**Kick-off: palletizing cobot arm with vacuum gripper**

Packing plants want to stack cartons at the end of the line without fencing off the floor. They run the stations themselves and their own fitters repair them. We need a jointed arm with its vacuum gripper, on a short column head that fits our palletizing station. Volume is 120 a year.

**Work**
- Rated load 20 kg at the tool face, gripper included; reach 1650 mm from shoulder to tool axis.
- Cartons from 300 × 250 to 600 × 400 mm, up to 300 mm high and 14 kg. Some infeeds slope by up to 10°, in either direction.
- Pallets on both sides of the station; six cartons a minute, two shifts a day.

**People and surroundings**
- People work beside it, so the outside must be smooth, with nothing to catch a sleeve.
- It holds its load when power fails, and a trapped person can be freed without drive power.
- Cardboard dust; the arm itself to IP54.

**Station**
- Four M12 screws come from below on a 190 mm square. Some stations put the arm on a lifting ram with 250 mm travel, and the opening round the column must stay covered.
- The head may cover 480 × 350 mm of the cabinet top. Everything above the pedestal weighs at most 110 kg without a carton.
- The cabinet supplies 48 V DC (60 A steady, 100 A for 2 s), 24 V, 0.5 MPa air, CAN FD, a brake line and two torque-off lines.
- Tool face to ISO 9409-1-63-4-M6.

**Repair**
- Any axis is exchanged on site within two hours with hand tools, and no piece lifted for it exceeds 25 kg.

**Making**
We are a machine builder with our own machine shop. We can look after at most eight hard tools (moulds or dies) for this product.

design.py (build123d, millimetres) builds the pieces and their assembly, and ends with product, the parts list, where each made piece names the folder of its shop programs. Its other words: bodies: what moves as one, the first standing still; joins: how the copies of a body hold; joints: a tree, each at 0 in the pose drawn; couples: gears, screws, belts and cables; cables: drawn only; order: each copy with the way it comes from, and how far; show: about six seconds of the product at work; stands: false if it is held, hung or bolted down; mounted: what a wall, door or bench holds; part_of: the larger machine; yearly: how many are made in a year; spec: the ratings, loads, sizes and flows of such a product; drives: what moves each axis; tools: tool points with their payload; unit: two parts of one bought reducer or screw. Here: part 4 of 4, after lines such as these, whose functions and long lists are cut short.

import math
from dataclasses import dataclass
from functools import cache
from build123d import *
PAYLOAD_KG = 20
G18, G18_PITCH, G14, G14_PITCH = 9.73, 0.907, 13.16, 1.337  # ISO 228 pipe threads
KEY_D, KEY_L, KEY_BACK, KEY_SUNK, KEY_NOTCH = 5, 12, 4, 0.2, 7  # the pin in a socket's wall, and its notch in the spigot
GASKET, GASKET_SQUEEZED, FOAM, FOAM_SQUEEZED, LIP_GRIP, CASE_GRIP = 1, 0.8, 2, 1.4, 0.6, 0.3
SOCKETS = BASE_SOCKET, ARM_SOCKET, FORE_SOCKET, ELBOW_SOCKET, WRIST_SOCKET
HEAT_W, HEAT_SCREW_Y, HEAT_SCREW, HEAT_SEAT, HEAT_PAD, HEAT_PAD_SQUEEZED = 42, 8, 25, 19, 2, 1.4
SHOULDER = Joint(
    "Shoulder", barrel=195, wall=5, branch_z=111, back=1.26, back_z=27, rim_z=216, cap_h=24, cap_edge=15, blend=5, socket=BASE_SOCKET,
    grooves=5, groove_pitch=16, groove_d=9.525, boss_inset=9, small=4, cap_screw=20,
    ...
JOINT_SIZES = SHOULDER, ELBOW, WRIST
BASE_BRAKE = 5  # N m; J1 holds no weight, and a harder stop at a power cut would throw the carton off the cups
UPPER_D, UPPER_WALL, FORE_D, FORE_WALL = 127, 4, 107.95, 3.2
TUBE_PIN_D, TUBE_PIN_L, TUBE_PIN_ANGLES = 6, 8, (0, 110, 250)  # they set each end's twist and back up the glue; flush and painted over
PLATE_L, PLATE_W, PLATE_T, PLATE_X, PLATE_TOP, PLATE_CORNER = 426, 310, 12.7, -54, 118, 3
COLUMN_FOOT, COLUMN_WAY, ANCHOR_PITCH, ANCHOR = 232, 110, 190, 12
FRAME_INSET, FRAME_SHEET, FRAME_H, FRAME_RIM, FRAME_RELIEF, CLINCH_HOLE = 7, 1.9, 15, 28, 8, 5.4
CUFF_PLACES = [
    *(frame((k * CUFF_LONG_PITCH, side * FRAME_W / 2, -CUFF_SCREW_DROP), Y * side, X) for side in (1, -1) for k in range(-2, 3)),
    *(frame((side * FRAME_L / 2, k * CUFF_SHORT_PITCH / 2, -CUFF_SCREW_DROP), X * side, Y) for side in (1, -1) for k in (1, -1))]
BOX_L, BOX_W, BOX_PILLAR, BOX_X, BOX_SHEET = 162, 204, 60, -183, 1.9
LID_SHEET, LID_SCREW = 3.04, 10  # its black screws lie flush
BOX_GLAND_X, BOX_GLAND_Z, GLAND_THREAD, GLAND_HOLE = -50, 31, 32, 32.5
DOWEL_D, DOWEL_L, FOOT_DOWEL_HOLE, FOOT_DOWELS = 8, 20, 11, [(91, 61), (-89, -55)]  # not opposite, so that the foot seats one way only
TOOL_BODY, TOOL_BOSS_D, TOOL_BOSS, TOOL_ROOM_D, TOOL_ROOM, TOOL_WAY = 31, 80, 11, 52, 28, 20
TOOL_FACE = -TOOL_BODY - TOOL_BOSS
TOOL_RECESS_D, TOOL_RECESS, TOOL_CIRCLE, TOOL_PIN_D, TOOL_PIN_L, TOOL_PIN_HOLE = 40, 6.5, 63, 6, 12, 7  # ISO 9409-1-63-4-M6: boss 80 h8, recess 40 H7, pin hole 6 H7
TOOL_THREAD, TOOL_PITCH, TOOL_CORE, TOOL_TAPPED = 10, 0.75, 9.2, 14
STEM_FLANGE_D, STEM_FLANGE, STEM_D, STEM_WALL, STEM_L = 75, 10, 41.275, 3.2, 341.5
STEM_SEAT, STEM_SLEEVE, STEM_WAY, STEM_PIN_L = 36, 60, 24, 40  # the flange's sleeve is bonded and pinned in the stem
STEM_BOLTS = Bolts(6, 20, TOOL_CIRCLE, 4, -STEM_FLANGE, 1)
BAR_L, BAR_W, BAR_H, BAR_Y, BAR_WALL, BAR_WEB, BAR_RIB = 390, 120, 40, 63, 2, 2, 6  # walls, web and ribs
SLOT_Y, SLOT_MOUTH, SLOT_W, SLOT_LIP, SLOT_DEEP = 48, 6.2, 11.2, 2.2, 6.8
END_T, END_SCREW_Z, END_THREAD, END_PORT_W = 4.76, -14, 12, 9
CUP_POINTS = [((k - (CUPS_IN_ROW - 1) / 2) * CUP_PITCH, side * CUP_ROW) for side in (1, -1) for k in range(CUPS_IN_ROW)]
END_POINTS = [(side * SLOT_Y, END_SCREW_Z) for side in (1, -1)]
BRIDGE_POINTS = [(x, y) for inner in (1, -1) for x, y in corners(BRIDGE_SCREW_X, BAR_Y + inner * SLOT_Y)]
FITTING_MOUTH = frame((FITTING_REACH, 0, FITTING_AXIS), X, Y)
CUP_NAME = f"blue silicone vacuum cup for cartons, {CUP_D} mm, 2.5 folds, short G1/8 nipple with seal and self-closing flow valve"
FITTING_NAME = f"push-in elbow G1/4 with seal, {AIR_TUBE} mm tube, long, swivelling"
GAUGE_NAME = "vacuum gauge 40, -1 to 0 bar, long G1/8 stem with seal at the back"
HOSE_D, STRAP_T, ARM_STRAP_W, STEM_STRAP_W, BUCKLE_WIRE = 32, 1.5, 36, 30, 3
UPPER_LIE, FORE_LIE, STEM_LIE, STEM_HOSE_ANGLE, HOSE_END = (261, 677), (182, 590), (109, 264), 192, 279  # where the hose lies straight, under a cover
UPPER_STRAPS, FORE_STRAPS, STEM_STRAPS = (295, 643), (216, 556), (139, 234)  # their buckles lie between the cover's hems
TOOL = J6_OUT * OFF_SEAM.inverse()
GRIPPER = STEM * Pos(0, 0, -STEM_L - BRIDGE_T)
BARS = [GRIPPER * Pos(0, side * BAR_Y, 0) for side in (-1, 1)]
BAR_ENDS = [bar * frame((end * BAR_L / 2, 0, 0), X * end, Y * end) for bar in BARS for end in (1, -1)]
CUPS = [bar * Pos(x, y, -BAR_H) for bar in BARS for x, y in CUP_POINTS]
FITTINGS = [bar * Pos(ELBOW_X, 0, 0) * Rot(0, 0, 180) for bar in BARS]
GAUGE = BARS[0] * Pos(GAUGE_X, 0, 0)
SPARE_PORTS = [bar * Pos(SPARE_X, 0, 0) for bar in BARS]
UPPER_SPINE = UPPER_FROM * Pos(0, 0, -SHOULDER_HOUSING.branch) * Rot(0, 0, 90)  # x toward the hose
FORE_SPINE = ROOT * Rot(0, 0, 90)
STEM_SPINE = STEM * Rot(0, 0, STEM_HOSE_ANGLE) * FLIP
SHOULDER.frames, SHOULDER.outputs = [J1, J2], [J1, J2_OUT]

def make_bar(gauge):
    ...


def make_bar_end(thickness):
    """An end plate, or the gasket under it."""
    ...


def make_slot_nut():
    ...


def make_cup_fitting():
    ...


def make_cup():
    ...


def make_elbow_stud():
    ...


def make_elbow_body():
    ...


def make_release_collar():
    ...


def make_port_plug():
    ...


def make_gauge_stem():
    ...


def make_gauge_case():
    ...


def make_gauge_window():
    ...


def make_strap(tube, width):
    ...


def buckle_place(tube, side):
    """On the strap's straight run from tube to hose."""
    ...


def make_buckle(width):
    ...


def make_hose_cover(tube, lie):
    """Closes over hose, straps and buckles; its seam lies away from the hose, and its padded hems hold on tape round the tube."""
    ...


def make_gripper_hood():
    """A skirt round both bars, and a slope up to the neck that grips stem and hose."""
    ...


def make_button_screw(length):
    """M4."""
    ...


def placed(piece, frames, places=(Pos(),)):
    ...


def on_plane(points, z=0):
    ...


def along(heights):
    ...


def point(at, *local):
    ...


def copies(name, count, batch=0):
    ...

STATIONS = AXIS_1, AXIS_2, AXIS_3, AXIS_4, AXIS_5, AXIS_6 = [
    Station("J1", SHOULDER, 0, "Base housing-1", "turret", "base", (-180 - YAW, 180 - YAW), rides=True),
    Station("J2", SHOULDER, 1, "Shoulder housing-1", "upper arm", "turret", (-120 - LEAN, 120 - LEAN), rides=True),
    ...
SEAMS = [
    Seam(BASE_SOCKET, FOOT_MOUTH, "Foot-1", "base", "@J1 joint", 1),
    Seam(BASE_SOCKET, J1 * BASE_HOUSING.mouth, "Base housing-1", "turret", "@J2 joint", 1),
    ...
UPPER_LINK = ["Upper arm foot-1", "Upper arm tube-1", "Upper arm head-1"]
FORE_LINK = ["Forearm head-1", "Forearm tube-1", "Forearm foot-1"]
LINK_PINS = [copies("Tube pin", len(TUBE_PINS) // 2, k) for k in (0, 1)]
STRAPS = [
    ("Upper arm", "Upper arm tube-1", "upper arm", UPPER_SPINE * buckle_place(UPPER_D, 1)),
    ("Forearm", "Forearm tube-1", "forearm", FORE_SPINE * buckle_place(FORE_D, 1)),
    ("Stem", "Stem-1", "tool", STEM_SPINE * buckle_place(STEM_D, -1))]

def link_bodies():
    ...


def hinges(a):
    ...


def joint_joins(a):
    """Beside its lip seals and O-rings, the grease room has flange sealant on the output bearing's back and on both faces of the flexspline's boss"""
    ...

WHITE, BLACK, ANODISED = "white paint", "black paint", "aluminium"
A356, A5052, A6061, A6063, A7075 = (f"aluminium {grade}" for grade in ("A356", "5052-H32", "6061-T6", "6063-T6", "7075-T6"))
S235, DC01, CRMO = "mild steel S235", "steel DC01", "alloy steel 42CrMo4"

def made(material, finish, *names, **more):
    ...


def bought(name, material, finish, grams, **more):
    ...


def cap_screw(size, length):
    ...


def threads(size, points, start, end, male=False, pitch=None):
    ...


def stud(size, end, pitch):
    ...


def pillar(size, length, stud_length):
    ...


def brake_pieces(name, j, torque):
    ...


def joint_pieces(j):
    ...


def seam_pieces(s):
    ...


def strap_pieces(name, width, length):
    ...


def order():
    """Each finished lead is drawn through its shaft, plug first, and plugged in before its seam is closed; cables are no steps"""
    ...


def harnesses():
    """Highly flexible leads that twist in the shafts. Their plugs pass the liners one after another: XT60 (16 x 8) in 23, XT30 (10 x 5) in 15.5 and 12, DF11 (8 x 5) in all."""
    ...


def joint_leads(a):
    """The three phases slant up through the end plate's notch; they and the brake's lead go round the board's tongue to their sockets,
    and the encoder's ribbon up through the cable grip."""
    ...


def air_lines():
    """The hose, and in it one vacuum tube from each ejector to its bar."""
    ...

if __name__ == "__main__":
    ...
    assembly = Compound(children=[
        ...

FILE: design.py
        *placed(make_slot_nut(), [GRIPPER], on_plane(BRIDGE_POINTS, -SLOT_LIP)),  # Slot nut
        BARS[0] * make_bar(gauge=True),  # Gauge bar-1
        BARS[1] * make_bar(gauge=False),  # Plain bar-1
        *placed(make_bar_end(GASKET), BAR_ENDS),  # Bar gasket
        *placed(make_bar_end(END_T), BAR_ENDS, along([GASKET_SQUEEZED])),  # Bar end plate
        *placed(make_button_screw(16), BAR_ENDS, on_plane(END_POINTS, GASKET_SQUEEZED + END_T)),  # Bar end screw
        *placed(make_cup_fitting(), CUPS),  # Cup fitting
        *placed(make_cup(), CUPS),  # Suction cup
        *placed(make_elbow_stud(), FITTINGS),  # Air fitting stud
        *placed(make_elbow_body(), FITTINGS),  # Air fitting body
        *placed(make_release_collar(), FITTINGS, [FITTING_MOUTH]),  # Air fitting collar
        *placed(make_port_plug(), SPARE_PORTS),  # Port plug
        GAUGE * make_gauge_stem(),  # Gauge stem-1
        GAUGE * make_gauge_case(),  # Gauge case-1
        GAUGE * make_gauge_window(),  # Gauge window-1
        *placed(make_strap(UPPER_D, ARM_STRAP_W), [UPPER_SPINE], along(UPPER_STRAPS)),  # Upper arm strap
        *placed(make_buckle(ARM_STRAP_W), [UPPER_SPINE * at for at in along(UPPER_STRAPS)], [buckle_place(UPPER_D, 1)]),  # Upper arm buckle
        *placed(make_strap(FORE_D, ARM_STRAP_W), [FORE_SPINE], along(FORE_STRAPS)),  # Forearm strap
        *placed(make_buckle(ARM_STRAP_W), [FORE_SPINE * at for at in along(FORE_STRAPS)], [buckle_place(FORE_D, 1)]),  # Forearm buckle
        *placed(make_strap(STEM_D, STEM_STRAP_W), [STEM_SPINE], along(STEM_STRAPS)),  # Stem strap
        *placed(make_buckle(STEM_STRAP_W), [STEM_SPINE * at for at in along(STEM_STRAPS)], [buckle_place(STEM_D, -1)]),  # Stem buckle
        UPPER_SPINE * make_hose_cover(UPPER_D, UPPER_LIE),  # Upper arm cover-1
        FORE_SPINE * make_hose_cover(FORE_D, FORE_LIE),  # Forearm cover-1
        STEM_SPINE * make_hose_cover(STEM_D, STEM_LIE),  # Stem cover-1
        GRIPPER * make_gripper_hood(),  # Gripper hood-1
    ])

product = {
    "name": "Six-axis palletizing cobot, 20 kg at 1650 mm, with vacuum gripper",
    "yearly": 120,
    "part_of": "palletizing station",
    "pieces": {
        **made(S235, BLACK, "Column foot", "Column", "Top plate"),
        **made(DC01, BLACK, "Bellows frame", "Valve box", "Box lid"),
        **made(A356, WHITE, "Foot", "Base housing", "Shoulder housing", "Elbow housing", "Wrist housing", "Forearm root"),
        **made(A6061, WHITE, "Upper arm foot", "Upper arm tube", "Upper arm head", "Forearm head", "Forearm tube", "Forearm foot", "Tool flange"),
        **made(A6061, ANODISED, "Stem flange", "Stem", "Bridge", "Bar end plate"),
        **made(A6063, ANODISED, "Gauge bar", "Plain bar"),
        **made("rubber NBR", "grey rubber", "Bar gasket"),
        **{name: entry for j in JOINT_SIZES for name, entry in joint_pieces(j).items()},
        **{name: entry for s in SOCKETS for name, entry in seam_pieces(s).items()},
        "Bellows": bought(f"folding bellows for a column, {PLATE_L} x {PLATE_W}", "coated fabric", "black fabric", 900),
        **brake_pieces("Base", SHOULDER, BASE_BRAKE),
        "Heat block screw": cap_screw(4, HEAT_SCREW),
        "Key pin": {"bought": f"ISO2338 {KEY_D}x{KEY_L}"},
        "Tube pin": {"bought": f"ISO2338 {TUBE_PIN_D}x{TUBE_PIN_L}", "finish": WHITE},
        "Stem pin": {"bought": f"ISO2338 {TUBE_PIN_D}x{STEM_PIN_L}", "finish": "stainless steel"},
        "Frame screw": cap_screw(4, 10),
        "Cuff nut": bought("self-clinching nut M4, knurled shank", "steel", "zinc steel", 0.7, threads=threads(4, [(0, 0)], -0.4, -FRAME_SHEET - 2)),
        "Cuff screw": {"bought": "ISO7380 M4x6", "finish": "stainless steel"},
        "Arm connector": bought("hybrid circular panel connector M40, 2 x 70 A, earth and 8 signals", "zinc", "nickel", 260),
        "Connector screw": cap_screw(4, 12),
        "Box pillar": pillar(4, BOX_PILLAR, 10),
        "Ejector": bought("compact vacuum ejector 185 l/min, with 24 V valves, vacuum switch, filter and silencer", "PA6-GF30", "grey plastic", 190),
        "Ejector screw": cap_screw(4, 16),
        "Hose fitting": bought(f"conduit fitting M{GLAND_THREAD} for {HOSE_D} mm hose", "PA6", "black plastic", 18, threads=stud(GLAND_THREAD, -11, 1.5)),
        "Hose fitting nut": bought(f"lock nut M{GLAND_THREAD} x 1.5", "PA6", "black plastic", 3, threads=threads(GLAND_THREAD, [(0, 0)], 0, -5, pitch=1.5)),
        "Lid screw": {"bought": f"ISO10642 M4x{LID_SCREW}", "finish": "blackened steel"},
        "Foot dowel": {"bought": f"ISO2338 {DOWEL_D}x{DOWEL_L}"},
        "Foot diamond pin": bought(f"diamond locating pin {DOWEL_D} x {DOWEL_L}", "hardened steel", "ground steel", 6.5),
        "Foot screw": {**cap_screw(12, 40), "finish": "dark grey steel"},
        "Tool socket": bought("M8 panel socket, 4 pins, 60 V 4 A, sealed", "brass", "nickel", 7, threads=stud(TOOL_THREAD, -12, TOOL_PITCH)),
        "Tool plug": bought(f"blanking plug for a {TOOL_WAY} mm hole", "rubber EPDM", "black rubber", 2),
        "Tool dowel": {"bought": f"ISO2338 {TOOL_PIN_D}x{TOOL_PIN_L}"},
        "Stem screw": cap_screw(STEM_BOLTS.size, STEM_BOLTS.length),
        "Bridge screw": cap_screw(5, 14),
        "Slot nut": bought("T-slot nut for profile, slot 6, M5", "mild steel", "zinc steel", 5.5, threads=threads(5, [(0, 0)], 1.5, -4)),
        "Bar end screw": {"bought": "ISO7380 M4x16"},
        "Cup fitting": bought(CUP_NAME, "brass", "nickel", 12.3, threads=stud(G18, BAR_RIB, G18_PITCH)),
        "Suction cup": bought(CUP_NAME, "silicone rubber", "#0a5ac8 plastic", 9.9, flexible=True),
        "Air fitting stud": bought(FITTING_NAME, "brass", "nickel", 14.3, threads=stud(G14, -BAR_RIB, G14_PITCH)),
        "Air fitting body": bought(FITTING_NAME, "PBT", "white plastic", 8.9),
        "Air fitting collar": bought(FITTING_NAME, "brass", "nickel", 4.5),
        "Port plug": bought("blanking plug G1/8 with seal, low head with hexagon socket", "brass", "nickel", 6, threads=stud(G18, -BAR_RIB, G18_PITCH)),
        "Gauge stem": bought(GAUGE_NAME, "brass", "brass", 22, threads=stud(G18, -BAR_RIB, G18_PITCH)),
        "Gauge case": bought(GAUGE_NAME, "mild steel", BLACK, 47),
        "Gauge window": bought(GAUGE_NAME, "acrylic", "white plastic", 6),
        **strap_pieces("Upper arm", ARM_STRAP_W, 600), **strap_pieces("Forearm", ARM_STRAP_W, 500), **strap_pieces("Stem", STEM_STRAP_W, 300),
        **{f"{name} cover": bought(f"fitted hose cover {high - low} long, hook-and-loop seam and padded hems, with tape for the tube", "coated fabric", "black fabric", grams, flexible=True)
           for name, (low, high), grams in (("Upper arm", UPPER_LIE, 110), ("Forearm", FORE_LIE, 95), ("Stem", STEM_LIE, 25))},
        "Gripper hood": bought("fitted gripper hood, hook-and-loop seam and neck, with tape for the stem, elastic hem, clear panel over the gauge", "coated fabric", "black fabric", 120, flexible=True)},
    "bodies": link_bodies(),
    "joins": [
        ["Column-1", "Column foot-1", "weld"], ["Column-1", "Top plate-1", "weld"], ["Stem-1", "Bridge-1", "weld"],
        ["Stem-1", "Stem flange-1", "glue"], ["Stem pin-1", "Stem-1", "press"], ["Stem pin-1", "Stem flange-1", "press"],
        *([seam.pin, seam.owner, "press"] for seam in SEAMS),
        *([pin, part, "press"] for (first, tube, last), pins in zip((UPPER_LINK, FORE_LINK), LINK_PINS)
          for k, pin in enumerate(pins) for part in (tube, first if k < len(TUBE_PIN_ANGLES) else last)),
        ["Foot dowel-1", "Top plate-1", "press"], ["Foot diamond pin-1", "Top plate-1", "press"], ["Tool dowel-1", "Stem flange-1", "press"],
        ["Tool plug-1", "Tool flange-1", "press"], *([nut, "Bellows frame-1", "press"] for nut in copies("Cuff nut", len(CUFF_PLACES))),
        *([end, tube, "glue"] for first, tube, last in (UPPER_LINK, FORE_LINK) for end in (first, last)),
        *(join for a in STATIONS for join in joint_joins(a)),
        *([seam.band, seam.owner, "glue"] for seam in SEAMS),  # adhesive tape: a band is peeled off to change a joint
        # inside bought parts: the elbow's body swivels on a snap ring, its collar and the gauge's window are clipped in
        *([f"Air fitting body-{k}", f"Air fitting {part}-{k}", "press"] for k in (1, 2) for part in ("stud", "collar")), ["Gauge window-1", "Gauge case-1", "press"],
        *([f"{name} strap-{k}", tube, "tie"] for name, tube, *_ in STRAPS for k in (1, 2)),  # cinched by their buckles
        *([f"{name} cover-1", tube, "glue"] for name, tube, *_ in STRAPS), ["Gripper hood-1", "Stem-1", "glue"]],  # hook-and-loop tape, stuck round tube and stem
    "joints": [hinge for a in STATIONS for hinge in hinges(a)],
    "couples": [{"follows": f"{a.name} motor", "drive": a.name, "ratio": a.joint.ratio * (1 if a.rides else -1),
                 "between": a.parts("wave generator", "flexspline"), "unit": True} for a in STATIONS],
    "drives": [{"joint": a.name, "by": a.parts("stator", "rotor"), "rated": a.joint.rated, "peak": a.joint.peak, "speed": a.joint.speed, "brake": True} for a in STATIONS],
    "tools": [{"on": "Tool flange-1", "at": point(TOOL, 0, 0, TOOL_FACE), "payload_kg": PAYLOAD_KG}],
    # Electrics. The cabinet is left out; everything enters at the arm connector.
    #   Motor bus: 48 V extra-low voltage, 60 A steady and 100 A for 2 s, through the cabinet's contactor and 63 A fuse, with a braking shunt at 53 V.
    #     Lifting the payload at full reach and speed while J1 speeds up takes 80 A; the controller plans moves within the supply.
    #     From board to board on two flat twins: 4 mm2 on XT60 plugs (together 60 A steady, 120 A peak) as far as J3;
    #     from there, behind a 25 A fuse on J3's board, 1.5 mm2 on XT30 (30 A, 60 A) for the wrist's 23 A and 53 A.
    #   Signal cable, beside them: standby 48 V (0.5 A, fused 2 A, backed by the cabinet's battery), brake line 48 V (1.3 A, fused 2 A),
    #     two torque-off lines (48 V, 0.1 A) and CAN FD. The bus ends in a terminating plug in J6's free socket. The connector's shell earths the column.
    #   On each board: standby 48 to 5 V, 0.5 A (encoder) and 3.3 V (controller, bus), which stay alive at a stop; torque-off line 1 to 12 V (gate drivers).
    #   Motors: three half bridges on the joint's board, by the orange leads, four contacts a phase; 60 A peak at J1 and J2, 45 A at J3
    #     (15 A a Mega-Fit contact), 22 A in the wrist (5.5 A a Micro-Fit contact). A thermistor by the switches and a thermal model of the winding derate them.
    #   Brakes: 48 V coils between the brake line and a switch on the board, by the red lead; a 64 V clamp lets them close in about 30 ms when either opens.
    #   Encoders: 5 V and two serial channels from the same board, by the white ribbon.
    #   Stop button, on the cabinet, category 1: the drives brake to a stand, the safety relay opens the brake line, and 0.1 s later both torque-off lines
    #     and the contactor. Line 1 is the gate drivers' only supply, line 2 enables them; each is read back, and each holds up for 0.1 s on the board,
    #     so that the brake has closed before the torque goes even if a line breaks.
    #   Release without drive power: the cabinet's guarded hold-to-run button feeds the brake line from the battery, and the axis chosen beside it opens
    #     its brake in short pulses, so that it sinks slowly; contactor and torque-off lines stay open.
    #   Tool socket: 48 V behind a 1 A fuse, and the bus, from the J6 board by the thin cable.
    #   Ejectors: 24 V, 0.3 A, their vacuum switches and 0.5 MPa air plug in from the cabinet below; they stay on at a stop.
    "cables": [*harnesses(), *(lead for a in STATIONS for lead in joint_leads(a)), *air_lines()],
    "order": order(),
    "show": [
        {"move": {"J2": -20, "J3": -8, "J4": 28}, "seconds": 1},
        {"move": {"J1": 110, "J2": -8, "J3": -30, "J4": 38, "J6": 90}, "seconds": 1.5},
        {"move": {"J2": 15, "J3": -28, "J4": 13}, "seconds": 1},
        {"move": {"J2": -12, "J3": -20, "J4": 32, "J5": 20}, "seconds": 0.8},
        {"move": {"J1": 0, "J2": -20, "J3": -8, "J4": 28, "J5": 0, "J6": -90}, "seconds": 1.5},
        {"move": {"J2": 0, "J3": 0, "J4": 0, "J6": 0}, "seconds": 1}],
    "stands": False,
    "mounted": ["Column foot-1"],
    "spec": {
        "grams": 100000,  # with some 2 kg of cables and hose
        "volts": 48,
        "ip": 54,  # of the arm; the valve box is vented and the bellows only keeps dust out
        "flows": [{"of": "air", "bar": -0.7, "in": point(CUPS[k * len(CUP_POINTS)], 0, 0, 2 * BAR_RIB), "out": point(fitting, 0, 2 * BAR_RIB, -2 * BAR_RIB), "bore": 3.5}
                  for k, fitting in enumerate(FITTINGS)],  # through each bar, from its farthest cup to its elbow
        "mates": [["Tool flange-1", f"PCD {TOOL_CIRCLE}"], ["Gauge bar-1", "G1/8"], ["Plain bar-1", "G1/4"], ["Column foot-1", f"holes {ANCHOR_PITCH}"]]},
}
